Packing halls stack sacks, crates and whole layers onto pallets all day, and the work injures people. Integrators of such lines need a floor-mounted, four-axis palletizing robot arm that picks from a conveyor, swings round and sets the load down, always level. Most jobs also turn the load about its vertical axis.

The hall is dusty and sometimes damp. The arm works two or three shifts. Losing power must not drop the load, and a runaway turn about the base must end at a mechanical stop. The drives' electronics stand in a separate cabinet, whose cables end in two heavy connectors of size 24B. Air and signals must come out beside the tool.

It is a middle-priced machine. The maker is a machine builder with its own machine shop. It cannot grind gear teeth, and 400 arms a year do not pay for permanent moulds.

| Target | Value |
|---|---|
| Payload at the tool face | 120 kg |
| Reach, base axis to tool axis | 2,400 mm |
| Load's attitude | level in every position |
| Speed of each axis | at least 100°/s |
| Turn about the base | at least ±150° |
| Turn of the load | at least ±300°; a quarter turn within 1 s at 25 kg·m² |
| Fixed base, without the cabinet's plugs | within 950 × 800 mm, on M20 floor anchors |
| Mass | at most 1,200 kg |
| Protection | IP54 |
| Tool face | ISO 9409-1-125-6-M10 |
| Supply | 400 V three-phase drives; air at 6 bar in a 6 mm hose |
| Yearly volume | 400 |

## Design

## What full reach does to the arm

The worst holding case is 120 kg at 2,400 mm. I split the reach into 255 mm from the base axis (J1) to the shoulder (J2), a lower arm of 945 mm, a forearm of 1,025 mm from the elbow (J3), and 225 mm from the wrist pivot to the tool axis (J4). With the elbow open to 154°, shoulder and wrist are 1,920 mm apart, which gives 2,400 mm.

If links hold the wrist level, its load acts on J2 and J3 as if it hung at the wrist pivot. My mass estimates give this moment on J2:

- load and wrist: 175 kg × 9.81 × 1.92 m = 3.3 kN·m
- forearm with its drive: 140 kg at 1.1 m = 1.5 kN·m
- lower arm: 185 kg at 0.4 m = 0.7 kN·m
- crank and links: 70 kg at 0.9 m = 0.6 kN·m

That is about 6.1 kN·m, more than the 4.9 kN·m rating of the J2 reducer.

## Four choices that shape the machine

| Question | Chosen | Alternative, and why it loses |
|---|---|---|
| Keeping the load level | two passive parallelograms | A fifth drive at the wrist frees J2 of the links' 0.6 kN·m, but its own 15 kg (0.28 kN·m) and the load's tipping moment (0.37 kN·m) take that up again, and it needs one more motor, reducer, brake and servo stage |
| Driving the elbow | motor and reducer at the elbow | A drive in the turret with a 300 mm crank has a lever of 300 × sin 26° = 131 mm at full reach. Holding 2.1 kN·m then puts 16 kN through a link and its extra pivots |
| Relieving J2 | gas balancer | A counterweight for 2.3 kN·m at 0.5 m weighs about 470 kg and breaks the mass limit |
| Cables past J1 | up through a hollow reducer | An outside loop at 300 mm radius must take up 1.6 m over 300° of turn |

The balancer pushes 18 kN on an eye 140 mm from J2. At full reach its lever is 130 mm, so it carries 2.3 kN·m and leaves J2 about 3.8 kN·m.

## Keeping the flange level without a motor

The rear link is as long as the lower arm and the top link as long as the forearm. A bell crank at the elbow joins them. All crank levers are 400 mm, and the crank's two arms stand 115° apart.

Load and wrist tip the housing with about 0.37 kN·m. The top link's lever is shortest with the forearm 20° above level: 400 × sin 16° = 110 mm, so the link pulls 3.4 kN. That force acts 33 mm out on a 30 mm pin with an 11 mm bore: 112 N·m / 2,600 mm³ = 43 MPa, or about twice that with shocks.

Each link pivot has two taper roller bearings back to back, because its pin is held at one end only. A shim under the end washer sets the preload from outside. A strip buffer in the wrist meets the forearm's heel at 22° above level, 14° before the top link's dead centre.

## Four drives

J1 to J3 each have the same 6 kW motor (28.6 N·m, at most 3,000 rpm), and J4 has a 2 kW motor. Torques below include 85% efficiency and the reducers' limits.

| Axis | Ratio | Speed | Rated / peak | Need |
|---|---|---|---|---|
| J1 | 131 | 137°/s | 3.14 / 7.84 kN·m | about 1,600 kg·m²: full speed in 0.5 s |
| J2 | 160 | 112°/s | 3.89 / 10.88 kN·m | holds about 3.8 kN·m |
| J3 | 144 | 125°/s | 3.50 / 8.81 kN·m | holds about 2.1 kN·m |
| J4 | 57 | 421°/s | 0.31 / 0.92 kN·m | 25 kg·m²: quarter turn in about 0.4 s |

All four reducers are cycloidal, and their own main bearings carry the arm, so J1 needs no separate slewing ring. The J1 motor stands beside the axis and drives a centre gear that runs round the cable tube.

On every reducer face a pilot centres and one diamond pin clocks. The screws carry the torque by friction.

## Stopping a runaway turn

At full speed and reach the arm holds ½ × 1,600 × 2.39² = 4.6 kJ. A dog under the turret meets a sleeved pin in the base. The sleeve cushions a slow overrun. In a fast one the 38 mm pin of structural steel bends, at roughly 70 to 100 kN depending on where the dog presses, and is then replaced. A hard pin could break instead. The soft one yields at 38³ / 6 × 345 MPa = 3.2 kN·m, so 4.6 kJ alone would bend it by about 80° and let the dog pass, unless the stop block's walls catch it. Their share must be worked out, with the motor still driving.

## Pieces, and what their processes ask

| Pieces | Material | Process | Effect on the shape |
|---|---|---|---|
| Base, turret, lower arm, forearm, wrist housing | ductile iron | sand cast in printed cores, milled; drive pilots of turret, forearm and wrist ground | hollow sections, most walls 10 to 25 mm thick |
| Crank, links, post, bearing blocks, stop block | ductile iron | sand cast, milled or bored | draft of 1.5° or more; open pockets in crank, links and post |
| Gears, balancer pins | 16MnCr5 | turned, gears hobbed; case-hardened, ground on seats | teeth stay as hobbed, each thinned by 0.04 module for backlash |
| Link pins, wrist pins, elbow stub | 42CrMo4 | turned, quenched and tempered, ground | seats ground in one holding |
| Pivot washers; stop dog | 42CrMo4 | turned; plasma cut | plain rings; flat plate |
| Stop pin | S355 | turned | two plain steps |
| Tool flange, caps, spacers, cable tube and its flange | C45 | turned | round forms, some drilled |
| Brackets, connector plate, pointer, balancer cap | S235 sheet | laser cut, bent where needed | flat blanks, with straight bends where bent |
| Wrist shims, zero plate | stainless 304 | laser cut | flat |
| Gasket; battery board | NBR; FR4 | die cut; etched | flat |

Printed cores need no core boxes, which suits 400 a year. Motors, reducers, balancer, bearings, seals, buffers, clamps and connectors are bought.

## Leads through four moving joints

Nine leads and the air hose enter through the closed connector box, are clamped under the deck and twist in the 70 mm bore of the J1 tube. Those for J1 and J2 branch off on the turret. The rest run in a 28.5 mm conduit along the link side and arch over the elbow in a free loop. Another conduit goes on to the wrist. The conduits are slit and their clamps open, so the loom is laid in with its plugs on.

## Assembly and service

1. Mesh the centre gear with the J1 reducer on the bench, fit both under the turret, and lower the turret onto the base.
2. Add the J1 motor, the lower arm with its two reducers, the J2 motor, the forearm and the J3 motor.
3. Build the wrist with the J4 drive on a bench. Slide the two wrist pins through the housing's ears into the forearm's nose and draw them together with one bolt.
4. Fit post, links and crank. Shim each pivot, then close its cap.
5. Pin the balancer in empty and charge it with the lower arm upright.
6. Lay in the harness, then zero J1 to J3 with an 8 mm pin through reamed holes.

Once the arm is propped, motors come off from outside, and the reducers' grease plugs can be reached without dismantling the arm.

## Verdicts

| Target | Verdict |
|---|---|
| 120 kg | to be tested: on estimated masses J2 holds 3.8 of its rated 3.89 kN·m at full reach, which leaves almost no margin for continuous duty; the parts must be weighed and J2's mean torque over a cycle worked out, and a stronger balancer or motor fitted if it exceeds the rating |
| 2,400 mm | met: 255 + 1,920 + 225 mm |
| Level load | met by equal link lengths; error from play to be tested |
| 100°/s | met: the slowest axis, J2, does 112°/s |
| Base turn | met: ±170°, needs ±150° |
| Load turn | met: ±360°, needs ±300°; about 0.4 s by calculation, allowed 1 s |
| Base | met: 845 × 696 mm within 950 × 800 mm, eight M20 anchors |
| Mass | met: 1,050 kg, estimated, of 1,200 kg allowed |
| IP54 | to be tested; the room under the deck is open, and holds sheathed leads and an earth terminal |
| Tool face, supply, two 24B connectors, air and signals at the wrist | met: six M10 on 125 mm, 400 V motors, 6 mm hose, sockets on base and wrist |
| Power loss | a brake on every motor; its torque is still to be specified (for J2 at least 3,800 / 160 = 24 N·m), then tested |
| Runaway stop | not shown: pin or stop block must be strengthened if the energy sum falls short, then tested |
| 400 a year, middle price | no permanent moulds; price open until the parts are costed |
| Two or three shifts | not shown: life of reducers, pivot pins and twisting leads must be worked out |

I accept these weak spots:

- After a fast J1 stop the pin and sleeve are scrap, and the dog and J2's bearing need inspection.
- The J2 and elbow buffers take a slow jog, not a full-speed run. A safety-rated monitor in the cabinet therefore watches J2 and J3, and the three 6 kW motors have safety-rated encoders to suit. It allows less speed the nearer an axis comes to its limit; if the axis is faster, it cuts the servo stages and drops the brakes. Before release, it must be tested to stop both axes short of the buffers from full speed with 120 kg.
- J2 and J3 do not have their full ranges together: the controller couples their limits, so that the forearm stays between 20° above and 115° below level. The safety-rated monitor guards these coupled limits too, and is tested at them in the same way, as no buffer keeps a steeply lowered forearm off the J4 motor. Monitor and limits belong to the cabinet, which the model does not show.
- Hobbed teeth leave more backlash than ground ones.

design.py (build123d, millimetres) builds the pieces and their assembly, and ends with product, the parts list, where each made piece names the folder of its shop programs. Part 1 of 5:

FILE: design.py
"""Four-axis palletizing robot, 120 kg payload, 2400 mm reach.

The arm points to -x. The link side (bell crank, conduit) is -y, the motor side +y.
Pieces of the arm are built in a side frame: X along the link, Y across it, Z = s, the distance toward the link side.
"""

import math
from collections import namedtuple
from functools import cache

from build123d import *


# ---- Axes and pose
J2_AT = (-255, 647)  # x, z
LOWER_ARM, LOWER_ARM_ANGLE = 945, 53  # J2 to J3; from +x
FOREARM, FOREARM_ANGLE = 1025, 0.7  # J3 to the wrist pivot; below level
CRANK_ARM, CRANK_FRONT_ANGLE, CRANK_REAR_ANGLE = 400, 144, 29
J4_AHEAD, FLANGE_BELOW = 225, 180  # from the wrist pivot
J1_RANGE, J4_RANGE = 170, 360
J2_RANGE = (-40, 85)  # forward from upright
ELBOW_RANGE = (28, 154)  # between the two arms; with J2 this gives -20 to 115 against the horizontal

# ---- Fits and threads
PLAY, PRESS, N7, LEAD_IN = 0.04, 0.02, 0.03, 0.8  # N7: how far the seat of an outer ring lies under its size
PILOT_SEAT, PILOT_SPIGOT = 0.02, 0.01  # H7 over h6 between a motor and its reducer: an input gear lies within 0.03 of the reducer's axis
MILLED_SEAT = 0.15  # on a reducer's output side, where no gear depends on it, the pilot is milled
SLIP, DOWEL_PLAY = 0.02, 0.03  # g6: how far a shaft lies under the ring that slides on it; in the hole that is put over a dowel
FLOAT = 0.03  # H7: on the seat of an outer ring that must slide
PITCH = {3: 0.5, 4: 0.7, 5: 0.8, 6: 1, 8: 1.25, 10: 1.5, 12: 1.75, 14: 1.5, 16: 2}  # M14 is the fine thread of the grease plugs
CLEAR = {3: 3.4, 4: 4.5, 5: 5.5, 6: 6.6, 8: 9, 10: 11, 12: 13.5, 16: 17.5}
HEAD = {3: 5.5, 4: 7, 5: 8.5, 6: 10, 8: 13, 10: 16, 12: 18, 16: 24}  # ISO 4762
KEY = {3: 2.5, 4: 3, 5: 4, 6: 5, 8: 6, 10: 8, 12: 10, 16: 14}
NUT = {4: (7, 3.2, 5), 5: (8, 4.7, 6.2), 6: (10, 5.2, 7), 12: (18, 10.8, 14.4)}  # ISO 10511: across flats, hexagon, height
LOCK_WASHER = {6: (6.4, 0.7), 8: (8.4, 0.8)}  # bore and thickness; as wide as the head, under the screws that clamp only sheet
PLUG_D, PLUG_L = 14, 10  # DIN 906 M14x1.5
OUTLET_R, OUTLET_D = 75, (8.5, 10)  # grease ways from the gear rooms of J2 and J3 to their outlet plugs
DRAFT, POCKET_DRAFT, SPOT = 1.5, 5, 2  # degrees; depth of spot faces
FLARE, FLARE_INSET, BLEND_SINK = 8, 3, 0.2  # blends from the links' faces into their bosses, and how far inside the edge they end
MASTER_D = 8  # J1 to J3 are zeroed where a pin passes through the reamed holes of both links

Motor = namedtuple("Motor", "square flange body length cover pilot circle screw shaft reach key tap ring")
BIG_MOTOR = Motor(square=180, flange=18, body=212, length=244, cover=(96, 150), pilot=114.3, circle=200, screw=12, shaft=35, reach=65, key=(10, 8, 50), tap=8, ring=126)
SMALL_MOTOR = Motor(square=130, flange=12, body=142, length=176, cover=(86, 86), pilot=110, circle=145, screw=8, shaft=22, reach=55, key=(6, 6, 40), tap=6, ring=116)
MOTOR_SPIGOT, MOTOR_WALL = 3, 60  # pilot height; wall between motor and reducer at J2 and J3
SHAFT_HOLE, SHAFT_ROOM, PILOT_LAND = 96, 120, 9  # cored way for an input gear: under the motor's pilot, and behind it
RING_CORD, RING_GROOVE = 2.5, (3.4, 2)  # O-rings; groove width and depth

# ---- Cycloidal reducers, z from the carrier's mounting face
Reducer = namedtuple("Reducer", "carrier length pilot flange flange_z case_circle case_screw case_count carrier_circle carrier_screw carrier_count carrier_ring pins")
J1_REDUCER = Reducer(340, 134, 380, 440, (82, 114), 410, 12, 18, 280, 16, 12, 301, 54)
J2_REDUCER = Reducer(244, 137, 280, 325, (56, 84), 304, 12, 16, 204, 12, 16, 180, 60)
J3_REDUCER = Reducer(228, 137, 256, 298, (56, 84), 278, 10, 16, 204, 12, 16, 180, 54)
J4_REDUCER = Reducer(116, 68, 133, 162, (19, 40), 149, 6, 16, 58, 10, 6, 36, 40)
CASE_PILOT, CARRIER_PILOT = 12, 4  # lengths of the spigots
# On every reducer face the pilot centres and one diamond pin clocks; the screws' friction holds 1.3 times the drive's peak or more
Dowels = namedtuple("Dowels", "size circle angles")
LARGE_DOWEL, MEDIUM_DOWEL, POST_DOWEL, SMALL_DOWEL = (12, 28), (10, 24), (8, 24), (6, 20)  # ISO 8734; a diamond pin's shank is the same
DIAMOND_UNDER, DIAMOND_LAND, DIAMOND_WAIST = 0.07, 1 / 6, 3 / 4  # its head lies so far under size, and with these shares of the diameter gives 0.3 toward the pilot
CASE_DOWELS = {r: Dowels(size, r.case_circle, (a,)) for r, size, a in ((J1_REDUCER, LARGE_DOWEL, 180), (J2_REDUCER, MEDIUM_DOWEL, 180), (J3_REDUCER, MEDIUM_DOWEL, 180), (J4_REDUCER, SMALL_DOWEL, 0))}
CARRIER_DOWELS = {J4_REDUCER: Dowels(MEDIUM_DOWEL, 90, (180,)), **{r: Dowels(LARGE_DOWEL, r.carrier_circle, (180,)) for r in (J1_REDUCER, J2_REDUCER, J3_REDUCER)}}

# ---- Gears: module, teeth, from, to along the motor's or the reducer's axis
Gear = namedtuple("Gear", "module teeth z0 z1")
BACKLASH = 0.04  # of the module; the flanks are finish-hobbed, as no machine here grinds teeth
J1_PINION, CENTRE_WHEEL = Gear(2.5, 25, 130, 156), Gear(2.5, 105, 340, 364)
CENTRE_SUN, J1_CRANK_GEAR = Gear(2, 66, 306, 325), Gear(2, 37, 137, 153)
ARM_PINION, ARM_CRANK_GEAR = Gear(1.5, 18, 87, 107), Gear(1.5, 48, 29, 45)
J4_PINION, J4_CRANK_GEAR = Gear(1, 20, 71, 83), Gear(1, 28, 54, 64)
CRANKS = 3
WHEEL_SEAT, WHEEL_KEY, KEY_DEPTH = 110, (10, 8, 20), 5  # DIN 6885

# ---- Base
FOOT, FOOT_CORNER, FOOT_Z, PAD_FROM, PAD_TOP = 696, 66, (12, 32), 180, 38
ANCHORS, ANCHOR_D = [(308, 222), (222, 308)], 22  # M20
FOOT_TAPS = [(308, 266), (266, 308), (266, 222), (222, 266)]  # levelling screws
FOOT_PIN, FOOT_PIN_D = (266, 266), 12
CONE_R, CONE_Z, NECK_R, NECK_Z, BASE_TOP, BASE_WALL = 296, 64, 231, 181, 232, 18
BASE_DECK, BASE_WELL_R, BASE_HOLE = (142, 174), 196, 130
REAR_BOX, END_BOX, BOX_TOP, BOX_WALL = (352, 190), (442, 230), 208, 12  # x of the end, half width
END_BOX_Z, END_WINDOW = 16, (404, 142)
END_ROOM_FROM = 130  # y from which the top corners of the connector box are cored out
SIDE_BOX = (266, 346, 150)  # width, y of the end, top
BASE_PLUG_Z = 216
BULKHEAD_X, GROMMET_AT, GROMMET_D = (280, 292), (-70, 95), 76  # the wall that closes the connector box, and its way for the leads at y, z
Grip = namedtuple("Grip", "d length rise holes screw")  # a clamp with a hole for each lead
HARNESS_CLAMP, HARNESS_AT = Grip(72, 24, 57, 84, 6), (100, 0)  # under the deck
BASE_MASTER, BASE_MASTER_BOSS = (286, 25), 26  # radius and angle, with J1 at 0
EARTH_AT, EARTH_BOSS_D, EARTH_Z = (56, -78), 22, 130
STOP_AT, STOP_SIZE, STOP_PAD = 354, (112, 210, 14), 3  # x of the block's middle; its plate
STOP_POST_AT, STOP_POST_D, STOP_SLEEVE_D, STOP_TOP = 327, 38, 52, 290
STOP_SEAT_D, STOP_SEAT, STOP_SEAT_BOSS = 40, 40, 72  # of the pin in the base
STOP_WALL_Y, STOP_WALL_TOP = 62, 254

# ---- J1
J1_FACE = BASE_DECK[1] - CARRIER_PILOT
J1_SEAT = J1_FACE + J1_REDUCER.flange_z[1]
J1_MOTOR_ANGLE, J1_MOTOR_Z = 74, 495
TUBE_D, TUBE_BORE, TUBE_FLANGE, TUBE_CIRCLE, TUBE_TOP = 80, 70, (124, 8), 106, 400
TUBE_PILOT = (84, 110)  # the carrier's bore centres the tube over this length
LEAD_CLAMP, LEAD_CLAMP_X = Grip(44, 24, 28, 56, 5), 16  # on the J1 motor's stand, for the leads of J1 and J2
LEAD_PAD, LEAD_PAD_OUT, LEAD_PAD_TILT = (26, 76, 16), 8, 20  # its pad looks upward, so that drill and driver pass over the fin and under the arch
CENTRE_BEARING, CENTRE_BEARING_Z = (100, 125, 13), (288, 368)  # 6820
TUBE_SEAL, TUBE_SEAL_Z, TUBE_RING, TUBE_BUSH = (80, 100, 10), 385, 88, (64, 76, 12)
J1_SEAL = (380, 410, 15)  # between base and reducer case
PINION_BEARING, PINION_BEARING_AT = (55, 90, 18), 76  # 6011, from the motor's flange
ZERO_MARK_Z = 302
DOG_R, DOG_Z, DOG_HALF_ANGLE, DOG_TIP, DOG_WIDTH = (256, 292), (262.6, 288), 27, 360, 32
DOG_CORNER, DOG_ROOT = 4, 12  # radii: of its corners, and at the root of the tongue that bends the stop pin
DOG_SCREW_R, DOG_SCREW_ANGLES = 274, (-21, -7, 7, 21)
DOG_DOWELS = Dowels(LARGE_DOWEL, 2 * DOG_SCREW_R, (166, -166))  # both are round, as they take the blow; their holes are reamed through with the dog screwed on

# ---- Turret
SKIRT_R, SKIRT_Z, RING_R, RING_Z, WAIST_R, WAIST_Z, DECK_Z = (224, 253), 236, 296, (288, 316), 275, 335, (372, 397)
TURRET_ROOM = (186, 255, 322)  # mouth radius, room radius, floor
DECK = [(-335, 92), (-335, -80), (-62, -315), (244, -315), (244, 0), (0, 0), (-150, 232)]
CHEEK_R, CHEEK_Y, CHEEK_ROOM_R, J2_MOTOR_Y, MOTOR_PAD_D = 188, (-50, 45), 167, 82, 262
CHEEK_FOOT = [(-322, 390), (-78, 390), (-78, 560), (-40, 600), (-40, 700), (-255, 647), (-368, 520)]
APRON_ROWS = [(374, -335.5, -270, -81, 93), (396, -342, -292, -78.5, 90), (416, -348, -316, -74, 86), (455, -360, -338, -56, 79), (497, -372, -350, -48.5, 70), (520, -380, -358, -48.5, 48)]  # z, x from, to, y from, to
CHIN_RIB, CHIN_RIB_Y = [(-335, 376), (-260, 376), (-260, 296), (-288, 296)], (-68, 7, 82)
FRONT_LUG, REAR_LUG = [(-380, 560), (-366, 492), (-410, 503), (-456, 507)], [(-36, 690), (-90, 690)]  # their roots
BUFFER_D, BUFFER_H, BUFFER_Y, BUFFER_STUD = 40, 16, -25, (8, 12)
J2_MASTER, J2_MASTER_LEAN, ZERO_LUG_Y = (204, 127), 20, (4, 43)  # radius and angle of the hole in the cheek's lug; J2 at which the arm's hole meets it
FRONT_BUFFER, REAR_BUFFER = ((-448, 549), 120), ((-58, 717), 112)  # place, and the way that each faces
BRIDGE_X, BRIDGE_Y, BRIDGE_Z, ARCH_X, ARCH_R = (-96, 110), (-58, -22), (565, 610), (-76, 122), 42
TOWER_X, TOWER_Y, TOWER_TOP, REAR_FACE = (92, 244), (-149, -46), 612, 247
FIN_Y, FIN_WALL, FIN_BEND = (-315, -265), 22, 110
FIN_EDGE = [(-146, 392), (-112, 408), (-86, 452), (-42, 504), (53, 571), (150, 607), (256, 615)]
FIN_HOLES, FIN_PORT, FIN_PAD = [(148, 556), (188, 556)], ((38, 430), (120, 52)), ((195, -294), 38)
J1_TOWER_D, J1_TOWER_BORE, J1_PLATE = 140, (98, 84), 34
J1_TOWER_ROOM = 124  # the stand is cored wider under the motor, for an even wall
PINION_SEAT = (425, 398)  # z from, to
J2_OUTLET = (67.5, 31)  # angle between two carrier screws, y

# ---- Lower arm
HUB_R, HUB_S, HUB_FLOOR = 170, (62, 147), 129
SHANK_B, SHANK_S, SHANK_END, BEVEL, ARM_WALL = (-66, 155), (118, 276), 795, 30, 12
EAR_S, EAR_FAR, EAR_RAMP = (262, 312), 92, (110, 250)
EAR_SHOULDER = [(255, 155), (180, 168), (135, 198), (95, 215)]
EAR_ROUND = [(-8, 215), (-45, 197), (-58, 150), (-54, 95), (-32, 42), (5, -8), (55, -50), (110, -74), (160, -81), (215, -74), (280, -66)]
FORK = [(-120, 195), (66, 195), (190, -140), (-120, -140)]
EAR_RECESS, EAR_WINDOW, EAR_RECESS_DEPTH = [(100, 160), (158, -34), (8, 52), (80, 82)], [(94, 100), (118, -20), (12, 50), (62, 67)], 20
FORK_HOLE = ((58, 215), 68)
HEAD_R, HEAD_S, HEAD_FLOOR, HEAD_GROOVE = 155, (115, 194), 173, (128, 143, 6)
HEAD_BLEND, SHANK_CORNER = [(690, -66), (770, -84), (826, -122), (880, -150), (945, -155)], [(795, 2), (700, -66)]
ARM_WINDOWS, ARM_WINDOW = [(400, 45), (590, 45)], (96, 56)  # on the motor side
ARM_LUG_R, ARM_LUG_ANGLES, ARM_LUG_S = (194, 234), (-23.5, 24.7), 6  # meets the J2 buffers
ARM_HOLES, HUB_PLUG, HEAD_PLUG = [(710, -22), (751, 8)], (-114, 0), (0, 100)
CONDUIT_B, CONDUIT_PADS, CONDUIT_PAD_S, BRACKET_HOLES = 48, (300, 600), 286, 41
ELBOW_BUFFER = (232, 25, 90)  # radius, elbow angle at which it is met, s

# ---- Forearm: X, bottom, top, height of the upper bevel
FOREARM_ROWS = [(-1040, -80, 40, 24), (-940, -64, 58, 18), (-840, -52, 77, 12), (-740, -46, 94, 9), (-640, -46, 109, 9), (-540, -51, 122, 9), (-440, -63, 133, 9), (-340, -77, 143, 9), (-240, -98, 151, 9), (-140, -125, 157, 9), (-40, -152, 159, 9)]
FOREARM_HALF, FOREARM_WALL, BELLY_BEVEL = 62, 10, (34, 13)
ELBOW_R, ELBOW_BOSS, ELBOW_ROOM_R, MOTOR_WELL_R, MOTOR_SEAT_R = 165, (160, 85), 151, 146, 124
NOSE_R, NOSE_HALF = 57, 73
NOSE_ROOM = (40, 18)  # radius and half width of the room between the wrist pins
SCOOP, SCOOP_DEPTH = [(-1010, -36), (-850, 44), (-660, 108)], 11  # the ridge under the narrower top of the nose
FOREARM_WINDOW = [((-677, 33), 16), ((-597, 38), 25)]
FOREARM_PAD, FOREARM_PAD_HOLES = ((-861, 0), 26), 32
STOP_LUG, STOP_LUG_ROOT = [(-252, 0), (-186, 0), (-186, 11), (-196, 16), (-196, 76), (-206, 76), (-258, 24), (-258, 11), (-252, 11)], [(-252, 0), (-196, 0), (-196, 76), (-206, 76), (-258, 24), (-258, 11)]
STOP_LUG_HOLE, STOP_LUG_S = [(-240, 22), (-207, 22), (-207, 58)], 110
BELLY_WINDOWS, BELLY_WINDOW = [(-900, 80), (-775, 52)], 50  # X and length; width
HEEL_R, HEEL_ANGLE, HEEL_HALF = 79, 230, 48  # the nose is fuller below
J3_OUTLET_S = 14
ZERO_LUG, ZERO_LUG_S, J3_MASTER_R = [(-36, -150), (30, -150), (18, -198), (-22, -198)], 20, 186  # its hole meets the lower arm's with the elbow at 90 degrees
FOREARM_BRACKET_AT, FOREARM_BRACKET_ANGLE, FOREARM_CLAMPS, FOREARM_CLAMP_Y = (-180, 112), 68, (-300, -540), 22  # on the motor side
MOTOR_BRACKET_AT, MOTOR_BRACKET_HOLES = (160, 75), 54  # radius and angle on the elbow's rim

# ---- Bell crank
CRANK_S, CRANK_BODY_S, CRANK_HUB_R, CRANK_HUB_S, CRANK_REAR_R = (208, 270), (210, 260), 63, (206, 277), 50
CRANK_TOP = [(-296, 262), (50, 168), (332, 236)]
CRANK_FRONT_EDGE, CRANK_REAR_EDGE = [(-340, 198), (-190, 110), (-50, -36)], [(42, -44), (200, 72), (366, 152)]
CRANK_RIM, CRANK_POCKET, CRANK_POCKET_R, CRANK_SLOT = 11, 16, (80, 305, 338), (119, 58, 122, 27)
CRANK_PAD, CRANK_PAD_ANGLE, CRANK_PAD_S = (-257, 225), -27, 272

# ---- Levelling links and their post
BOSS_R, LINK_S, LINK_POCKET, LINK_PAD = 46, 172, 13, (34, 56, 3)
TOP_LINK, TOP_LINK_POCKETS, TOP_LINK_PADS = (62, 40, 42), [(98, 345), (389, 636), (680, 927)], (74, 367, 658, 951)  # depth, thickness, pocket width
REAR_LINK, REAR_LINK_BOW, REAR_LINK_POCKETS, REAR_LINK_PADS = (90, 48, 60), 95, [(0.13, 0.42), (0.58, 0.87)], (0.075, 0.5, 0.925)
TOP_LINK_EYE_S, LINK_HOUSING_S, LINK_FOOT_S, HORN_S = (139, 205), (143, 206), (139, 202), (74, 137)
POST_S, POST_BODY_S, POST_FOOT, POST_FOOT_S = (68, 137), (70, 116), (90, 244, 26), (46, 153)
POST_OUTLINE, POST_BACK = [(52, 830), (94, 634), (244, 634)], [(212, 740), (130, 846)]
POST_WINDOW, POST_POCKET = [(138, 758), (147, 644), (186, 644)], 12
POST_SCREWS, POST_DOWELS = [(x, s) for x in (154, 228) for s in (58, 136)], [(110, 58), (110, 136)]

# ---- Pivots, z from the face that holds the pin: bore, outside, width of the bearings
# A link pin's inner cone sits tight, as the load swings round it; the outer cone, and both on the stub, slide.
# A washer is screwed down solid on a shim on the pin's end, whose thickness sets the preload.
Pivot = namedtuple("Pivot", "bearing seal shoulder spacer washer screw face cap cap_d circle cap_screw")
SMALL_BEARING, LARGE_BEARING = (30, 55, 17), (40, 68, 19)  # 32006, 32008
LINK_PIVOT = Pivot(SMALL_BEARING, (38, 50, 7), 13, 6, 4, 10, 65, 6, 90, 72, 5)
ELBOW_PIVOT = Pivot(LARGE_BEARING, (50, 62, 7), 14, 8, 6, 12, 73, 10, 122, 102, 6)
WRIST_PIVOT = Pivot(LARGE_BEARING, (50, 65, 8), 92, 0, 0, 12, 118, 8, 110, 94, 6)
PIVOT_GAP, PIN_SEAT, CAP_GAP, SEAL_WALL = 2, 26, 0.2, 2
CUP_WIDTH = {SMALL_BEARING: 13, LARGE_BEARING: 14.5}
CUP_BACK, CAGE_ROOM = {SMALL_BEARING: 48.5, LARGE_BEARING: 61}, {SMALL_BEARING: 52, LARGE_BEARING: 65}  # ISO 355 abutments: bores that clear the cage behind and before a cup
SEAL_RAMP = {38: 35, 50: 46.4, 80: 75.5}  # DIN 3760: the diameter from which a track rises to its seal
LINK_SHIM, ELBOW_SHIM, WRIST_SHIM = (12, 18, 1), (14, 20, 1), 0.46  # DIN 988; at the wrist, sheet under the caps
WRIST_PIN_SEAT, WRIST_PIN_WELL = 30, (26, 90)  # the well for head or nut: diameter, and floor from the middle of the nose
STUB_FLANGE, STUB_S, STUB_CIRCLE = 110, (186, 204), 84
STUB_RELIEF = 15  # the thread begins so deep in the stub, so that the washer's screw has length to stretch

# ---- Wrist
TUB_FRONT, TUB_HALF, TUB_CORNER, TUB_BOTTOM, TUB_WALL, TUB_FLOOR, TUB_END = -340, 112, 95, -62, 11, -34, -98
TUB_EDGE = [(-275, 222), (-200, 150), (-130, 100), (-60, 68), (-8, 54)]
TUB_RIM = [(-80, 200), (-76, 146), (-62, 122), (-36, 106), (4, 92), (44, 72), (80, 48), (125, 36)]  # y, z
# the horn's neck: z, then x and s of its inner front corner, its outer front corner and its outer rear corner
HORN_ROWS = [(70, (-282, 98), (-254, 107), (-128, 107)), (125, (-320, 73), (-272, 112), (-178, 109)), (172, (-327, 76), (-300, 122), (-230, 116)), (200, (-349, 76), (-334, 132), (-258, 129)), (228, (-362, 77), (-356, 134), (-284, 134))]
HORN_POCKET, HORN_POCKET_S = [(-272, 60), (-120, 60), (-272, 195)], 97  # keeps the neck's wall even
WRIST_EAR_R, WRIST_NECK_R, J4_SEAT, J4_MOTOR_Z = 56, 83, -102, -5
TOOL_PAD, TOOL_PAD_Y = (-268, -14), 118
WRIST_CLAMP_AT, J4_STAND_R, DRAINS, DRAIN_D = (-105, -5), 72, [(-153, 86), (-153, -86)], 12
# The forearm's heel meets a buffer in the wrist at this angle above level, 14 degrees short of the top link's dead centre
WRIST_BUFFER_ANGLE, WRIST_BUFFER_R, WRIST_BUFFER, WRIST_BUFFER_PLATE, WRIST_BUFFER_HOLES = 22, 69, (90, 20, 14), 3, 132
WRIST_BUFFER_LIP = [(92, 24), (58, 24), (58, 0), (86, 0)]  # the floor's end, turned up: out from the pivot, and behind the seat
FLANGE_D, FLANGE_LIP, FLANGE_BODY_D, FLANGE_SPIGOT = 160, 7, 143, 32
TOOL_CIRCLE, TOOL_RECESS, FLANGE_PLUG_Z = 125, (80, 8), 25  # ISO 9409-1-125-6-M10

# ---- Balancer
BALANCER_ON_ARM, BALANCER_REAR, BALANCER_S = (22, 138), (291, 504), 207
BALANCER_D, BALANCER_TUBE, BALANCER_BAND, BALANCER_BORE = 100, (66, 432), (386, 400), (63, 135, 310)
BALANCER_ROD_D, BOOT_D, BOOT_PITCH, EYE_WIDTH, EYE_R = 36, 86, 16, 60, (40, 50)
ROD_GUIDE_D = 52  # the rod's guide runs on through the tube's open end and carries the boot's collar
BALANCER_PIN, NEEDLE_BEARING, BALANCER_CAP, CAP_SINK = (35, 144), (35, 45, 30), (90, 4.76, 74), 10
PIN_UNDER, PIN_FLOAT, NEEDLE_PLAY = 0.01, 0.5, 0.03  # h5 raceway; end play; F6 under the needles
THRUST_WASHER, THRUST_PLAY, FORK_GAP = (35, 62, 1.5), 0.1, 4  # the rear eye is guided sideways, the front one runs free
NIPPLE, NIPPLE_ANGLES = (6, 5), (140, 90)  # DIN 71412, thread and its length; the front one looks at the hole in the fork
BLOCK_BASE, BLOCK_NOSE_R, BLOCK_THICK, BLOCK_SCREW_Z, FORK_BOSS_D = (36, 212), 55, 50, 91, 66

# ---- Conduit, brackets, connectors
SHEET, BEND_R, BEND_K = 3.04, 3.5, 0.43
CONDUIT_D, CLAMP_SIZE, CLAMP_RISE, CLAMP_HOLES = 28.5, (32, 66, 6), 22, 54
CLAMP_BLOCK, BLOCK_HOLES, BLOCK_REAR = (110, 60, 46), 46, 18
CHEEK_BRACKET_AT = (124, 429)
PLATE_SIZE, PLATE_SCREWS = (456, 184), [(y, z) for y in (-214, -120, 0, 120, 214) for z in (-81, 81)]
PLATE_CORNER, GASKET, GASKET_SQUEEZE, GASKET_HOLE, GASKET_WINDOW = 6, 2, 0.3, 7, (406, 144, 12)
SOCKETS, SOCKET_CUT, SOCKET_HOLES = (-160, -80), (35, 112), (32, 130)  # size 24B bulkhead housings
BOARD, BOARD_AT, BOARD_HOLES, BOARD_RISE = (80, 60, 1.6), (40, 0), (70, 50), 10
BATTERY_AT, BATTERY, BATTERY_TAB = (140, 0), (64, 58, 18), 3
CRANK_SHAFT = 15  # diameter over the module of its gear
BALANCER_STROKE, PISTON, EYE_SEAL = (-125, 20), 30, (35, 45, 7)
# flat blanks: x along the strip from its fixing screws; bends as (x, angle)
Strip = namedtuple("Strip", "outline holes bends thick radius", defaults=(SHEET, BEND_R))


# ================================================================ places
def polar(r, angle, at=(0, 0)):
    return (at[0] + r * math.cos(math.radians(angle)), at[1] + r * math.sin(math.radians(angle)))


def ring(circle, count, start=None):
    """Points on a bolt circle; they straddle the X axis unless start is given."""
    return [polar(circle / 2, (180 / count if start is None else start) + 360 * k / count) for k in range(count)]


def corners(x, y, at=(0, 0)):
    return [(at[0] + i * x / 2, at[1] + j * y / 2) for i, j in ((1, 1), (-1, 1), (-1, -1), (1, -1))]


def pair(x, y, at=(0, 0)):
    return [(at[0] + i * x / 2, at[1] + i * y / 2) for i in (1, -1)]


def side(at, angle=0):
    """The side frame of a link whose origin lies at (x, z)."""
    x, z = polar(1, angle)
    return Plane((at[0], 0, at[1]), (x, 0, z), (0, -1, 0)).location


def up(z, at=(0, 0)):
    return Plane((*at, z), (1, 0, 0), (0, 0, 1))


def down(z, at=(0, 0)):
    return Plane((*at, z), (1, 0, 0), (0, 0, -1))


def toward(origin, way):
    """A face at origin that looks along way; its X lies level."""
    way = Vector(way).normalized()
    return Plane(origin, Vector(0, 0, 1).cross(way), way)


def link_side(y, at=(0, 0)):
    return toward((at[0], y, at[1]), (0, -1, 0))


def motor_side(y, at=(0, 0)):
    return toward((at[0], y, at[1]), (0, 1, 0))


def mesh(a, b):
    return a.module * (a.teeth + b.teeth) / 2


J3_AT = polar(LOWER_ARM, LOWER_ARM_ANGLE, J2_AT)
WRIST_AT = polar(-FOREARM, FOREARM_ANGLE, J3_AT)
CRANK_FRONT, CRANK_REAR = polar(CRANK_ARM, CRANK_FRONT_ANGLE), polar(CRANK_ARM, CRANK_REAR_ANGLE)
POST_AT, HORN_AT = polar(CRANK_ARM, CRANK_REAR_ANGLE, J2_AT), polar(CRANK_ARM, CRANK_FRONT_ANGLE, WRIST_AT)
J1_MOTOR_AT = polar(mesh(J1_PINION, CENTRE_WHEEL), J1_MOTOR_ANGLE)
J2_FACE_Y = J2_MOTOR_Y - MOTOR_WALL
J3_FACE_S = HEAD_S[0] - J3_REDUCER.flange_z[1]
J3_MOTOR_S = J3_FACE_S - MOTOR_WALL
J4_FACE = J4_SEAT - J4_REDUCER.flange_z[1]
FLANGE_H = FLANGE_BELOW + J4_FACE
J4 = (-J4_AHEAD, 0)
HEAD_AT = (LOWER_ARM, 0)
BOX_MID = (END_BOX_Z + BOX_TOP) / 2
STOP_Z = BOX_TOP + STOP_PAD


# ================================================================ hole tables
Cut = namedtuple("Cut", "kind name plane points d depth")
CENTRE = [(0, 0)]


def seat(name, plane, d, depth, points=CENTRE):
    """A finished bore with a lead-in."""
    return Cut("seat", name, plane, points, d, depth)


def bored(name, plane, d, depth, points=CENTRE):
    """A finished bore whose mouth no chamfer mill reaches; its pin has the lead-in."""
    return Cut("bored", name, plane, points, d, depth)


def recess(name, plane, d, depth, points=CENTRE):
    return Cut("recess", name, plane, points, d, depth)


def drilled(name, plane, points, d, depth):
    """Right through a wall of that depth."""
    return Cut("drilled", name, plane, points, d, depth)


def blind(name, plane, points, d, depth):
    """Ends in the drill's point."""
    return Cut("blind", name, plane, points, d, depth)


def tapped(name, plane, points, d, depth, through=False):
    return Cut("tapped through" if through else "tapped", name, plane, points, d, depth)


def reamed(name, plane, points, d, depth, through=False):
    return Cut("reamed through" if through else "reamed", name, plane, points, d, depth)


def counterbored(name, plane, points, screw_d, depth):
    sink = screw_d + 1
    return [recess(name + ", counterbores", plane, HEAD[screw_d] + 2, sink, points), drilled(name, plane.offset(-sink), points, CLEAR[screw_d], depth - sink)]


def pilot_hole(cut):
    """Diameter and full depth of the drill that goes before a tap or a reamer."""
    if cut.kind.startswith("tapped"):
        return round(cut.d - PITCH[cut.d] + 0.01, 1), cut.depth + 3 * PITCH[cut.d]
    return cut.d - 0.2, cut.depth + 2


@cache
def hole_form(kind, d, depth):
    r = d / 2
    outline = [(0, 0), (r + LEAD_IN, 0), (r, -LEAD_IN)] if kind == "seat" else [(0, 0), (r, 0)]
    outline.append((r, -depth))
    if kind in ("tapped", "reamed"):
        core, deep = pilot_hole(Cut(kind, "", None, None, d, depth))
        outline += [(core / 2, -depth), (core / 2, -deep), (0, -deep - 0.3 * core)]
    else:
        outline.append((0, -depth - 0.3 * d * (kind == "blind")))
    return Solid.revolve(Face(Wire.make_polygon([(x, 0, z) for x, z in outline])), 360, Axis.Z)


def machine(cuts):
    """Takes the holes of a table out of the part that is being built."""
    forms = [hole_form(cut.kind, cut.d, cut.depth).moved(cut.plane.location * Location(at)) for cut in cuts for at in cut.points]
    if forms:
        add(forms, mode=Mode.SUBTRACT)


def pin_holder(plane):
    return [seat("pin seat", plane, SMALL_BEARING[0], PIN_SEAT), tapped("pin screw", plane.offset(-PIN_SEAT), CENTRE, LINK_PIVOT.screw, 20)]


def seal_seat(plane, seal):
    """The seal is pressed home against a wall."""
    return [seat("seal seat", plane, *seal[1:]), bored("seal wall", plane.offset(-seal[2]), seal[0] + 4, SEAL_WALL)]


def bearing_housing(plane, p):
    """Bored from the cap's side: two cups back to back on a shoulder, room for the cage, and the seal behind it."""
    floor, mouth = p.shoulder + p.bearing[2] - CUP_WIDTH[p.bearing], PIVOT_GAP + SEAL_WALL + p.seal[2]
    return [seat("bearing seat", plane, p.bearing[1] - N7, p.face - floor), bored("cage room", plane.offset(floor - p.face), CAGE_ROOM[p.bearing], floor - mouth),
            *seal_seat(plane.offset(mouth - p.face), p.seal), tapped("cap screws", plane, ring(p.circle, 6), p.cap_screw, 2 * p.cap_screw + 4)]


def dowel_points(dowels):
    return [polar(dowels.circle / 2, a) for a in dowels.angles]


def dowel_seats(name, plane, dowels):
    """Each dowel is pressed in to half its length."""
    return reamed(name, plane, dowel_points(dowels), dowels.size[0], dowels.size[1] / 2)


def dowel_holes(plane, dowels):
    """In the face that is put over the dowels."""
    return seat("dowel holes", plane, dowels.size[0] + DOWEL_PLAY, dowels.size[1] / 2 + 1, dowel_points(dowels))


def carrier_seat(plane, r, over=PILOT_SEAT):
    return [seat("reducer carrier pilot", plane, r.carrier + over, CARRIER_PILOT), dowel_seats("carrier dowels", plane.offset(-CARRIER_PILOT), CARRIER_DOWELS[r])]


def grease_outlet(face, rim, r, at, deep):
    """From the gear room, which lies on face, between two carrier screws to a plug on the rim of radius r."""
    return [blind("grease way", face, [at], OUTLET_D[0], deep), tapped("outlet plug", rim, CENTRE, PLUG_D, 15), blind("outlet gallery", rim, CENTRE, OUTLET_D[1], r - OUTLET_R + 2)]


def motor_seat(plane, m):
    return [seat("motor pilot", plane, m.pilot + PILOT_SEAT, PILOT_LAND), tapped("motor screws", plane, ring(m.circle, 4), m.screw, 1.5 * m.screw + 3)]


def case_seat(plane, r, over=PILOT_SEAT):
    return [seat("reducer case pilot", plane, r.pilot + over, CASE_PILOT + 2), tapped("reducer case screws", plane, ring(r.case_circle, r.case_count), r.case_screw, 2 * r.case_screw + 4),
            dowel_seats("case dowels", plane, CASE_DOWELS[r])]


def rim_face(at, angle, y):
    x, z = polar(1, angle)
    return toward((at[0], y, at[1]), (x, 0, z))


def on_pads(points):
    return [(i * x, j * y) for i in (1, -1) for j in (1, -1) for x, y in points]


STOP_SCREWS = corners(28, 172, (20, 0))
DRAIN_FACE = toward((-NECK_R, 0, BASE_PLUG_Z), (-1, 0, 0))
BASE_CUTS = [
    *carrier_seat(up(BASE_DECK[1]), J1_REDUCER, MILLED_SEAT),
    seat("J1 seal", up(BASE_TOP), *J1_SEAL[1:]),
    drilled("reducer carrier screws", up(J1_FACE), ring(J1_REDUCER.carrier_circle, J1_REDUCER.carrier_count), CLEAR[16], J1_FACE - BASE_DECK[0] - SPOT),
    recess("carrier screw spot faces", down(BASE_DECK[0]), 28, SPOT, ring(J1_REDUCER.carrier_circle, J1_REDUCER.carrier_count)),
    drilled("anchor holes", down(0), on_pads(ANCHORS), ANCHOR_D, PAD_TOP),
    tapped("levelling screws", down(0), on_pads(FOOT_TAPS), 10, PAD_TOP, through=True),
    reamed("locating holes", down(0), on_pads([FOOT_PIN]), FOOT_PIN_D, PAD_TOP, through=True),
    tapped("stop block screws", up(STOP_Z, (STOP_AT, 0)), STOP_SCREWS, 12, 22),
    seat("stop pin", up(STOP_Z, (STOP_POST_AT, 0)), STOP_SEAT_D, STOP_SEAT),
    drilled("vent under the stop pin", up(STOP_Z - STOP_SEAT, (STOP_POST_AT, 0)), CENTRE, 8, 14),
    reamed("mastering hole", up(BOX_TOP + STOP_PAD), [polar(*BASE_MASTER)], MASTER_D, 16),
    tapped("connector plate screws", toward((END_BOX[0], 0, BOX_MID), (1, 0, 0)), PLATE_SCREWS, 6, 14),
    tapped("drain plug", DRAIN_FACE, CENTRE, PLUG_D, 12),
    drilled("drain way", DRAIN_FACE, [(0, -3.5)], 5, NECK_R - BASE_WELL_R + 1),  # passes under the seal
    tapped("harness clamp screws", down(BASE_DECK[0], HARNESS_AT), pair(0, HARNESS_CLAMP.holes), HARNESS_CLAMP.screw, 13),
    recess("earth boss, bare face", down(EARTH_Z - SPOT, EARTH_AT), EARTH_BOSS_D + 2, SPOT),
    tapped("earth screw", down(EARTH_Z, EARTH_AT), CENTRE, 6, 13),
]

DOG_SCREWS = [polar(DOG_SCREW_R, 180 + a) for a in DOG_SCREW_ANGLES]
BLOCK_Y = (FIN_Y[0] + BLOCK_THICK / 2, TOWER_Y[0] + BLOCK_THICK / 2)
BLOCK_SCREWS = [(y, z) for y in BLOCK_Y for z in (-BLOCK_SCREW_Z, BLOCK_SCREW_Z)]
CENTRE_BRACKET_AT, J1_PLUG_AT = (68, -128), (150, 60)
DECK_PAD = DECK_Z[1] + 3
CENTRE_FLOOR = CENTRE_BEARING_Z[1] + CENTRE_BEARING[2] + 0.5  # end play of the floating bearing
CENTRE_RELIEF = (116, 2)  # clears the bearing's inner ring
LEAD_CLAMP_FACE = Plane((LEAD_CLAMP_X, J1_MOTOR_AT[1] - BIG_MOTOR.square / 2 - LEAD_PAD_OUT, J1_MOTOR_Z - J1_PLATE / 2 + 2), (0, *polar(1, 90 - LEAD_PAD_TILT)), (0, *polar(1, 180 - LEAD_PAD_TILT)))
TURRET_CUTS = [
    *case_seat(down(J1_SEAT), J1_REDUCER),
    seat("centre gear bearing", down(CENTRE_BEARING_Z[1]), CENTRE_BEARING[1] + FLOAT, CENTRE_FLOOR - CENTRE_BEARING_Z[1]),
    bored("inner ring relief", down(CENTRE_FLOOR), *CENTRE_RELIEF),
    seat("tube seal", down(CENTRE_FLOOR + CENTRE_RELIEF[1]), TUBE_SEAL[1], TUBE_SEAL_Z + TUBE_SEAL[2] - CENTRE_FLOOR - CENTRE_RELIEF[1]),
    bored("tube seal wall", down(TUBE_SEAL_Z + TUBE_SEAL[2]), TUBE_D + 8, DECK_Z[1] - TUBE_SEAL_Z - TUBE_SEAL[2]),
    tapped("dog screws", down(RING_Z[0]), [(x, -y) for x, y in DOG_SCREWS], 10, 18),
    dowel_seats("dog dowels", down(RING_Z[0]), DOG_DOWELS),
    reamed("J1 mastering hole", down(RING_Z[0]), [polar(BASE_MASTER[0], -BASE_MASTER[1])], MASTER_D, WAIST_Z - RING_Z[0], through=True),
    reamed("J2 mastering hole", link_side(ZERO_LUG_Y[0], J2_AT), [polar(*J2_MASTER)], MASTER_D, ZERO_LUG_Y[1] - ZERO_LUG_Y[0], through=True),
    tapped("lead clamp screws", LEAD_CLAMP_FACE, pair(0, LEAD_CLAMP.holes), LEAD_CLAMP.screw, 16),
    *motor_seat(up(J1_MOTOR_Z, J1_MOTOR_AT), BIG_MOTOR),
    bored("pinion bearing", up(PINION_SEAT[0], J1_MOTOR_AT), PINION_BEARING[1] + FLOAT, PINION_SEAT[0] - PINION_SEAT[1]),
    blind("zero mark", toward((RING_R, 0, ZERO_MARK_Z), (1, 0, 0)), CENTRE, 3, 1),
    tapped("post screws", up(TOWER_TOP), [(x, -s) for x, s in POST_SCREWS], 10, 18),
    reamed("post dowels", up(TOWER_TOP), [(x, -s) for x, s in POST_DOWELS], POST_DOWEL[0], POST_DOWEL[1] / 2),
    tapped("centre bracket screws", up(DECK_PAD, CENTRE_BRACKET_AT), pair(0, BRACKET_HOLES), 6, 13),
    tapped("J1 grease plug", up(DECK_PAD, J1_PLUG_AT), CENTRE, PLUG_D, DECK_PAD - DECK_Z[0], through=True),
    *carrier_seat(link_side(J2_FACE_Y - CARRIER_PILOT, J2_AT), J2_REDUCER),
    *grease_outlet(link_side(J2_FACE_Y, J2_AT), rim_face(polar(CHEEK_R, J2_OUTLET[0], J2_AT), *J2_OUTLET), CHEEK_R, polar(OUTLET_R, J2_OUTLET[0]), J2_OUTLET[1] - J2_FACE_Y),
    tapped("conduit bracket screws", link_side(FIN_Y[0], CHEEK_BRACKET_AT), pair(0, BRACKET_HOLES), 8, 15),
    tapped("user holes", link_side(FIN_Y[0]), FIN_HOLES, 10, 12),
    *motor_seat(motor_side(J2_MOTOR_Y, J2_AT), BIG_MOTOR),
    *counterbored("reducer carrier screws", motor_side(J2_MOTOR_Y, J2_AT), ring(J2_REDUCER.carrier_circle, J2_REDUCER.carrier_count), 12, MOTOR_WALL),
    tapped("bearing block screws", toward((REAR_FACE, 0, BALANCER_REAR[1]), (1, 0, 0)), BLOCK_SCREWS, 12, 25),
    tapped("front buffer", rim_face(*FRONT_BUFFER, BUFFER_Y), CENTRE, BUFFER_STUD[0], BUFFER_STUD[1] + 2),
    tapped("rear buffer", rim_face(*REAR_BUFFER, BUFFER_Y), CENTRE, BUFFER_STUD[0], BUFFER_STUD[1] + 2),
]

FORK_FACES = (BALANCER_S - EYE_WIDTH / 2 - FORK_GAP, BALANCER_S + EYE_WIDTH / 2 + FORK_GAP)
PIN_BORE = BALANCER_PIN[0] + SLIP
CAP_FLOOR = EAR_S[1] - CAP_SINK
CONDUIT_SCREWS = [p for a in CONDUIT_PADS for p in pair(0, BRACKET_HOLES, (a, CONDUIT_B))]
ELBOW_BUFFER_WAY = polar(1, 90 - ELBOW_BUFFER[1])
ELBOW_BUFFER_FACE = Plane((*polar(-BUFFER_H, 90 - ELBOW_BUFFER[1], polar(ELBOW_BUFFER[0], 180 - ELBOW_BUFFER[1], HEAD_AT)), ELBOW_BUFFER[2]), (0, 0, 1), (*ELBOW_BUFFER_WAY, 0))
ARM_MASTER = (LOWER_ARM - J3_MASTER_R, 0)
LOWER_ARM_CUTS = [
    *case_seat(down(HUB_S[0]), J2_REDUCER, MILLED_SEAT),
    *case_seat(down(HEAD_S[0], HEAD_AT), J3_REDUCER, MILLED_SEAT),
    recess("pin cap", up(EAR_S[1], BALANCER_ON_ARM), BALANCER_CAP[0] + 2, CAP_SINK),
    seat("balancer pin, ear", up(CAP_FLOOR, BALANCER_ON_ARM), PIN_BORE, CAP_FLOOR - FORK_FACES[1]),
    bored("balancer pin, hub", up(FORK_FACES[0], BALANCER_ON_ARM), PIN_BORE, FORK_FACES[0] - CAP_FLOOR + BALANCER_PIN[1] + PIN_FLOAT),
    tapped("pin cap screws", up(CAP_FLOOR, BALANCER_ON_ARM), ring(BALANCER_CAP[2], 6), 5, 15),
    seat("elbow stub", up(HEAD_S[1], HEAD_AT), STUB_FLANGE, HEAD_S[1] - STUB_S[0]),
    tapped("stub screws", up(STUB_S[0], HEAD_AT), ring(STUB_CIRCLE, 6), 8, 18),
    tapped("conduit bracket screws", up(CONDUIT_PAD_S), CONDUIT_SCREWS, 8, 16),
    tapped("user holes", up(SHANK_S[1]), ARM_HOLES, 10, 12),
    tapped("J2 grease plug", up(HUB_S[1]), [HUB_PLUG], PLUG_D, HUB_S[1] - HUB_FLOOR, through=True),
    tapped("J3 grease plug", up(HEAD_S[1], HEAD_AT), [HEAD_PLUG], PLUG_D, HEAD_S[1] - HEAD_FLOOR, through=True),
    reamed("J2 mastering hole", down(ARM_LUG_S), [polar(J2_MASTER[0], 90 + J2_MASTER_LEAN - J2_MASTER[1])], MASTER_D, 16),
    reamed("J3 mastering hole", down(SHANK_S[0]), [ARM_MASTER], MASTER_D, 16),
    tapped("elbow buffer", ELBOW_BUFFER_FACE, CENTRE, BUFFER_STUD[0], BUFFER_STUD[1] + 2),
]

NOSE = (-FOREARM, 0)
FOREARM_PAD_S = FOREARM_HALF + 6
FOREARM_PAD_POINTS = [polar(k * FOREARM_PAD_HOLES / 2, FOREARM_PAD[1], FOREARM_PAD[0]) for k in (1, -1)]
FOREARM_BRACKET_SCREWS = [polar(k * BRACKET_HOLES / 2, FOREARM_BRACKET_ANGLE + 90, FOREARM_BRACKET_AT) for k in (1, -1)]
MOTOR_BRACKET_SCREWS = [polar(k * MOTOR_BRACKET_HOLES / 2, MOTOR_BRACKET_AT[1] + 90, polar(*MOTOR_BRACKET_AT)) for k in (1, -1)]
FOREARM_CLAMP_SCREWS = [p for x in FOREARM_CLAMPS for p in pair(0, CLAMP_HOLES, (x, FOREARM_CLAMP_Y))]

FOREARM_CUTS = [
    *carrier_seat(up(J3_FACE_S + CARRIER_PILOT), J3_REDUCER),
    *grease_outlet(up(J3_FACE_S), Plane((ELBOW_R + 4, 0, J3_OUTLET_S), z_dir=(1, 0, 0)), ELBOW_R + 4, (OUTLET_R, 0), J3_FACE_S - J3_OUTLET_S),
    *(seat("wrist pin", face, LARGE_BEARING[0], NOSE_HALF) for face in (up(NOSE_HALF, NOSE), down(-NOSE_HALF, NOSE))),
    reamed("mastering hole", up(ZERO_LUG_S), [(0, -J3_MASTER_R)], MASTER_D, 2 * ZERO_LUG_S, through=True),
    tapped("user holes", up(FOREARM_PAD_S), FOREARM_PAD_POINTS, 10, 12),
    *motor_seat(down(J3_MOTOR_S), BIG_MOTOR),
    *counterbored("reducer carrier screws", down(J3_MOTOR_S), ring(J3_REDUCER.carrier_circle, J3_REDUCER.carrier_count), 12, MOTOR_WALL),
    tapped("conduit bracket screws", down(-FOREARM_PAD_S), [(x, -y) for x, y in FOREARM_BRACKET_SCREWS], 8, 15),
    tapped("motor bracket screws", down(-FOREARM_PAD_S), [(x, -y) for x, y in MOTOR_BRACKET_SCREWS], 8, 14),
    tapped("clamp screws", down(-FOREARM_PAD_S), [(x, -y) for x, y in FOREARM_CLAMP_SCREWS], 5, 16),
]

CRANK_PAD_SCREWS = [polar(k * 16, CRANK_PAD_ANGLE, CRANK_PAD) for k in (1, -1)]
CRANK_CUTS = [
    *bearing_housing(up(CRANK_HUB_S[1]), ELBOW_PIVOT),
    tapped("conduit bracket screws", up(CRANK_PAD_S), CRANK_PAD_SCREWS, 8, 16),
    *pin_holder(down(CRANK_S[0], CRANK_FRONT)),
    *pin_holder(down(CRANK_S[0], CRANK_REAR)),
]

REAR_LINK_R = (LOWER_ARM**2 / 4 + REAR_LINK_BOW**2) / (2 * REAR_LINK_BOW)
REAR_LINK_HALF_ANGLE = math.degrees(math.asin(LOWER_ARM / 2 / REAR_LINK_R))


def on_bow(t):
    """Place and heading on the rear link's centre line; t runs from 0 to 1."""
    angle = (2 * t - 1) * REAR_LINK_HALF_ANGLE
    return polar(REAR_LINK_R, angle - 90, (LOWER_ARM / 2, REAR_LINK_R - REAR_LINK_BOW)), angle


TOP_LINK_CUTS = [
    *pin_holder(down(TOP_LINK_EYE_S[0])),
    *bearing_housing(down(LINK_HOUSING_S[0], (FOREARM, 0)), LINK_PIVOT),
    tapped("user holes", up(LINK_S + TOP_LINK[1] / 2 + LINK_PAD[2]), [(x, 0) for x in TOP_LINK_PADS], 6, 12),
]
REAR_LINK_CUTS = [
    *bearing_housing(up(LINK_FOOT_S[1]), LINK_PIVOT),
    *bearing_housing(down(LINK_HOUSING_S[0], (LOWER_ARM, 0)), LINK_PIVOT),
    tapped("user holes", up(LINK_S + REAR_LINK[1] / 2 + LINK_PAD[2]), [on_bow(t)[0] for t in REAR_LINK_PADS], 6, 12),
]


def from_post(points):
    return [(x - POST_AT[0], z - POST_AT[1]) for x, z in points]


POST_SOLE = Plane((-POST_AT[0], TOWER_TOP - POST_AT[1], 0), (1, 0, 0), (0, -1, 0))
POST_INSTEP = Plane((-POST_AT[0], TOWER_TOP + POST_FOOT[2] - POST_AT[1], 0), (1, 0, 0), (0, 1, 0))
POST_CUTS = [
    *pin_holder(up(POST_S[1])),
    drilled("foot screws", POST_SOLE, POST_SCREWS, CLEAR[10], POST_FOOT[2]),
    reamed("dowels", POST_SOLE, POST_DOWELS, POST_DOWEL[0], POST_DOWEL[1] / 2 + 1),
    recess("foot screws, counterbores", POST_INSTEP.offset(2), HEAD[10] + 2, 13, [(x, -s) for x, s in POST_SCREWS]),
]

BLOCK_SOLE = Plane((REAR_FACE - BALANCER_REAR[0], 0, -BLOCK_THICK / 2), (0, 1, 0), (-1, 0, 0))
BLOCK_GAP = EYE_WIDTH + 2 * (THRUST_WASHER[2] + THRUST_PLAY)
BLOCK_BOSS, BLOCK_SEAT = -FIN_Y[1] - BALANCER_S - BLOCK_GAP / 2, (BALANCER_PIN[1] + PIN_FLOAT - BLOCK_GAP) / 2
BLOCK_CUTS = [
    seat("balancer pin", up(BLOCK_BOSS), PIN_BORE, BLOCK_SEAT),
    drilled("vent", up(BLOCK_BOSS - BLOCK_SEAT), CENTRE, 6, BLOCK_THICK + BLOCK_BOSS - BLOCK_SEAT),
    drilled("screws", BLOCK_SOLE, pair(2 * BLOCK_SCREW_Z, 0), CLEAR[12], BLOCK_BASE[0]),
    recess("spot faces", Plane(BLOCK_SOLE.offset(-BLOCK_BASE[0]).origin, (0, 1, 0), (1, 0, 0)), 21, SPOT, pair(2 * BLOCK_SCREW_Z, 0)),
]

TOOL_PAD_SCREWS = pair(30, 0, TOOL_PAD)
WRIST_PLUG_FACE = toward((-J4_AHEAD, WRIST_NECK_R, -81), (0, 1, 0))
WRIST_CLAMP_SCREWS = pair(0, CLAMP_HOLES, WRIST_CLAMP_AT)
WRIST_SEAL_AT = NOSE_HALF + PIVOT_GAP + SEAL_WALL
WRIST_BUFFER_AT = HEEL_ANGLE - WRIST_BUFFER_ANGLE


def by_buffer(r, back):
    """A place r out from the wrist pivot along the buffer's face, and back behind its seat."""
    return polar(WRIST_BUFFER[2] + back, WRIST_BUFFER_AT - 90, polar(r, WRIST_BUFFER_AT))


WRIST_BUFFER_FACE = rim_face(by_buffer(WRIST_BUFFER_R, 0), WRIST_BUFFER_AT + 90, 0)
WRIST_CUTS = [
    *case_seat(down(J4_SEAT, J4), J4_REDUCER),
    *motor_seat(up(J4_MOTOR_Z, J4), SMALL_MOTOR),
    *(cut for face in (link_side(-WRIST_PIVOT.face), motor_side(WRIST_PIVOT.face)) for cut in (
        seat("wrist bearing", face, LARGE_BEARING[1] + FLOAT, WRIST_PIVOT.face - WRIST_SEAL_AT - WRIST_PIVOT.seal[2]),
        *seal_seat(face.offset(WRIST_SEAL_AT + WRIST_PIVOT.seal[2] - WRIST_PIVOT.face), WRIST_PIVOT.seal),
        tapped("cap screws", face, ring(WRIST_PIVOT.circle, 6), WRIST_PIVOT.cap_screw, 15))),
    *bearing_housing(motor_side(-HORN_S[0], CRANK_FRONT), LINK_PIVOT),
    tapped("tool bracket screws", motor_side(TOOL_PAD_Y), [(-x, z) for x, z in TOOL_PAD_SCREWS], 6, 11),
    tapped("clamp screws", motor_side(TOOL_PAD_Y), [(-x, z) for x, z in WRIST_CLAMP_SCREWS], 5, 16),
    tapped("buffer screws", WRIST_BUFFER_FACE, pair(WRIST_BUFFER_HOLES, 0), 6, 15),
    drilled("drains", down(TUB_BOTTOM), DRAINS, DRAIN_D, TUB_FLOOR - TUB_BOTTOM),
    tapped("J4 grease plug", WRIST_PLUG_FACE, CENTRE, PLUG_D, 21, through=True),
]


# ================================================================ castings
def rounded(points, radius):
    """A polygon with round corners, as a sketch."""
    with BuildSketch() as sketch:
        with BuildLine():
            Polyline(*points, close=True)
        make_face()
        if radius:
            fillet(sketch.vertices(), radius)
    return sketch.sketch


def slab(sketch, plane, start, end, edge=0):
    """A sketch on a plane, extruded from start to end, with its rims rounded."""
    with BuildPart() as part:
        with BuildSketch(plane.offset(start)):
            add(sketch)
        extrude(amount=end - start, dir=plane.z_dir)
        if edge:
            rims = part.edges().group_by(Axis(plane.origin, plane.z_dir))
            fillet(rims[0] + rims[-1], edge)
    return part.part


def block(x, y, z, edge):
    with BuildPart() as part:
        with Locations((sum(x) / 2, sum(y) / 2, sum(z) / 2)):
            Box(x[1] - x[0], y[1] - y[0], z[1] - z[0])
        fillet(part.edges(), edge)
    return part.part


def spun(outline, radius=0):
    """An outline (r, z) revolved about Z; its corners off the axis may be rounded."""
    with BuildPart() as part:
        with BuildSketch(Plane.XZ) as sketch:
            with BuildLine():
                Polyline(*outline, close=True)
            make_face()
            if radius:
                fillet([v for v in sketch.vertices() if v.X > 0.01], radius)
        revolve(axis=Axis.Z)
    return part.part


def barrel(r, z, parting=None, edge=2):
    """A round boss from z[0] to z[1], drafted both ways from the parting if one is given."""
    lean = 0 if parting is None else math.tan(math.radians(DRAFT))
    mid = z[0] if parting is None else parting
    waist = [(r, mid)] if z[0] < mid < z[1] else []
    with BuildPart() as part:
        add(spun([(0, z[0]), (r - lean * abs(mid - z[0]), z[0]), *waist, (r - lean * abs(z[1] - mid), z[1]), (0, z[1])]))
        rims = part.edges().filter_by(GeomType.CIRCLE).group_by(Axis.Z)
        fillet(rims[0] + rims[-1], edge)
    return part.part


def tapered(sketch, z, height, angle):
    """A sketch at z, extruded up or down, narrowing by the angle."""
    with BuildPart() as part:
        with BuildSketch():
            add(sketch)
        extrude(amount=abs(height), dir=(0, 0, 1))
        draft([f for f in part.faces() if abs(f.normal_at().Z) < 0.5], Plane.XY, angle)
        if height < 0:
            mirror(about=Plane.XY, mode=Mode.REPLACE)
    return part.part.moved(Location((0, 0, z)))


def drafted(sketch, z, parting, edge):
    """A plate from z[0] to z[1], drafted both ways from the parting, with its rims rounded."""
    with BuildPart() as part:
        for end in z:
            add(tapered(sketch, parting, end - parting, DRAFT))
        rims = part.edges().group_by(Axis.Z)
        fillet(rims[0] + rims[-1], edge)
    return part.part


def dent(sketch, z, depth, edge=4):
    """The tool for a cast pocket that opens at z; a negative depth for one that opens downward."""
    with BuildPart() as part:
        add(tapered(sketch, z, -depth, POCKET_DRAFT))
        fillet(part.edges().group_by(Axis.Z)[0 if depth > 0 else -1], edge)
    return part.part


def pad(sketch, z, height):
    with BuildPart() as part:
        add(tapered(sketch, z, height, POCKET_DRAFT))
    return part.part


def blended(boss, z, radius):
    """A boss that stands through the face at z, with a hollow blend into that face."""
    with BuildPart() as part:
        add(boss)
        with Locations((boss.center().X, boss.center().Y, z - BLEND_SINK)):
            Box(400, 400, 20, align=FROM_ABOVE)
        fillet(part.faces().filter_by(Plane.XY).group_by(SortBy.AREA)[-2][0].inner_wires()[0].edges(), radius)
        split(bisect_by=Plane.XY.offset(z - BLEND_SINK / 2))
    return part.part


def flare(outline, at, r, faces, parting):
    """The blends by which both faces of a plate rise into a round boss."""
    with BuildSketch() as flat:
        add(outline)
        offset(amount=-FLARE_INSET)
    low, high = faces[0] + BLEND_SINK, faces[1] - BLEND_SINK
    with BuildPart() as part:
        with BuildSketch(Plane.XZ):
            with BuildLine():
                upper = SagittaArc((r + FLARE, high), (r - 1, high + FLARE), FLARE / 5)
                lower = SagittaArc((r - 1, low - FLARE), (r + FLARE, low), FLARE / 5)
                Line(upper @ 1, lower @ 0)
                Line(lower @ 1, upper @ 0)
            make_face()
        revolve(axis=Axis.Z)
        add(drafted(flat.sketch, (low - 2 * FLARE, high + 2 * FLARE), parting, 1).moved(Location((-at[0], -at[1]))), mode=Mode.INTERSECT)
    return part.part.moved(Location(at))


def disc(d):
    with BuildSketch() as sketch:
        Circle(d / 2)
    return sketch.sketch


def oval(length, width, angle=0):
    with BuildSketch() as sketch:
        SlotOverall(length, width, rotation=angle)
    return sketch.sketch


def panel(length, width, radius):
    with BuildSketch() as sketch:
        RectangleRounded(length, width, radius)
    return sketch.sketch


def shaft_way(face, end):
    """Corners (r, z) of the cored way from a motor's face toward its reducer; the motor's pilot is cut in the narrow end."""
    way = math.copysign(1, end - face)
    return [(0, face - way), (SHAFT_HOLE / 2, face - way), (SHAFT_HOLE / 2, face + way * PILOT_LAND / 2), (SHAFT_ROOM / 2, face + way * PILOT_LAND), (SHAFT_ROOM / 2, end)]


FROM_BELOW, FROM_ABOVE = (Align.CENTER, Align.CENTER, Align.MIN), (Align.CENTER, Align.CENTER, Align.MAX)
ACROSS = Plane.XZ  # its sketches are (x, z), and it is extruded toward the link side
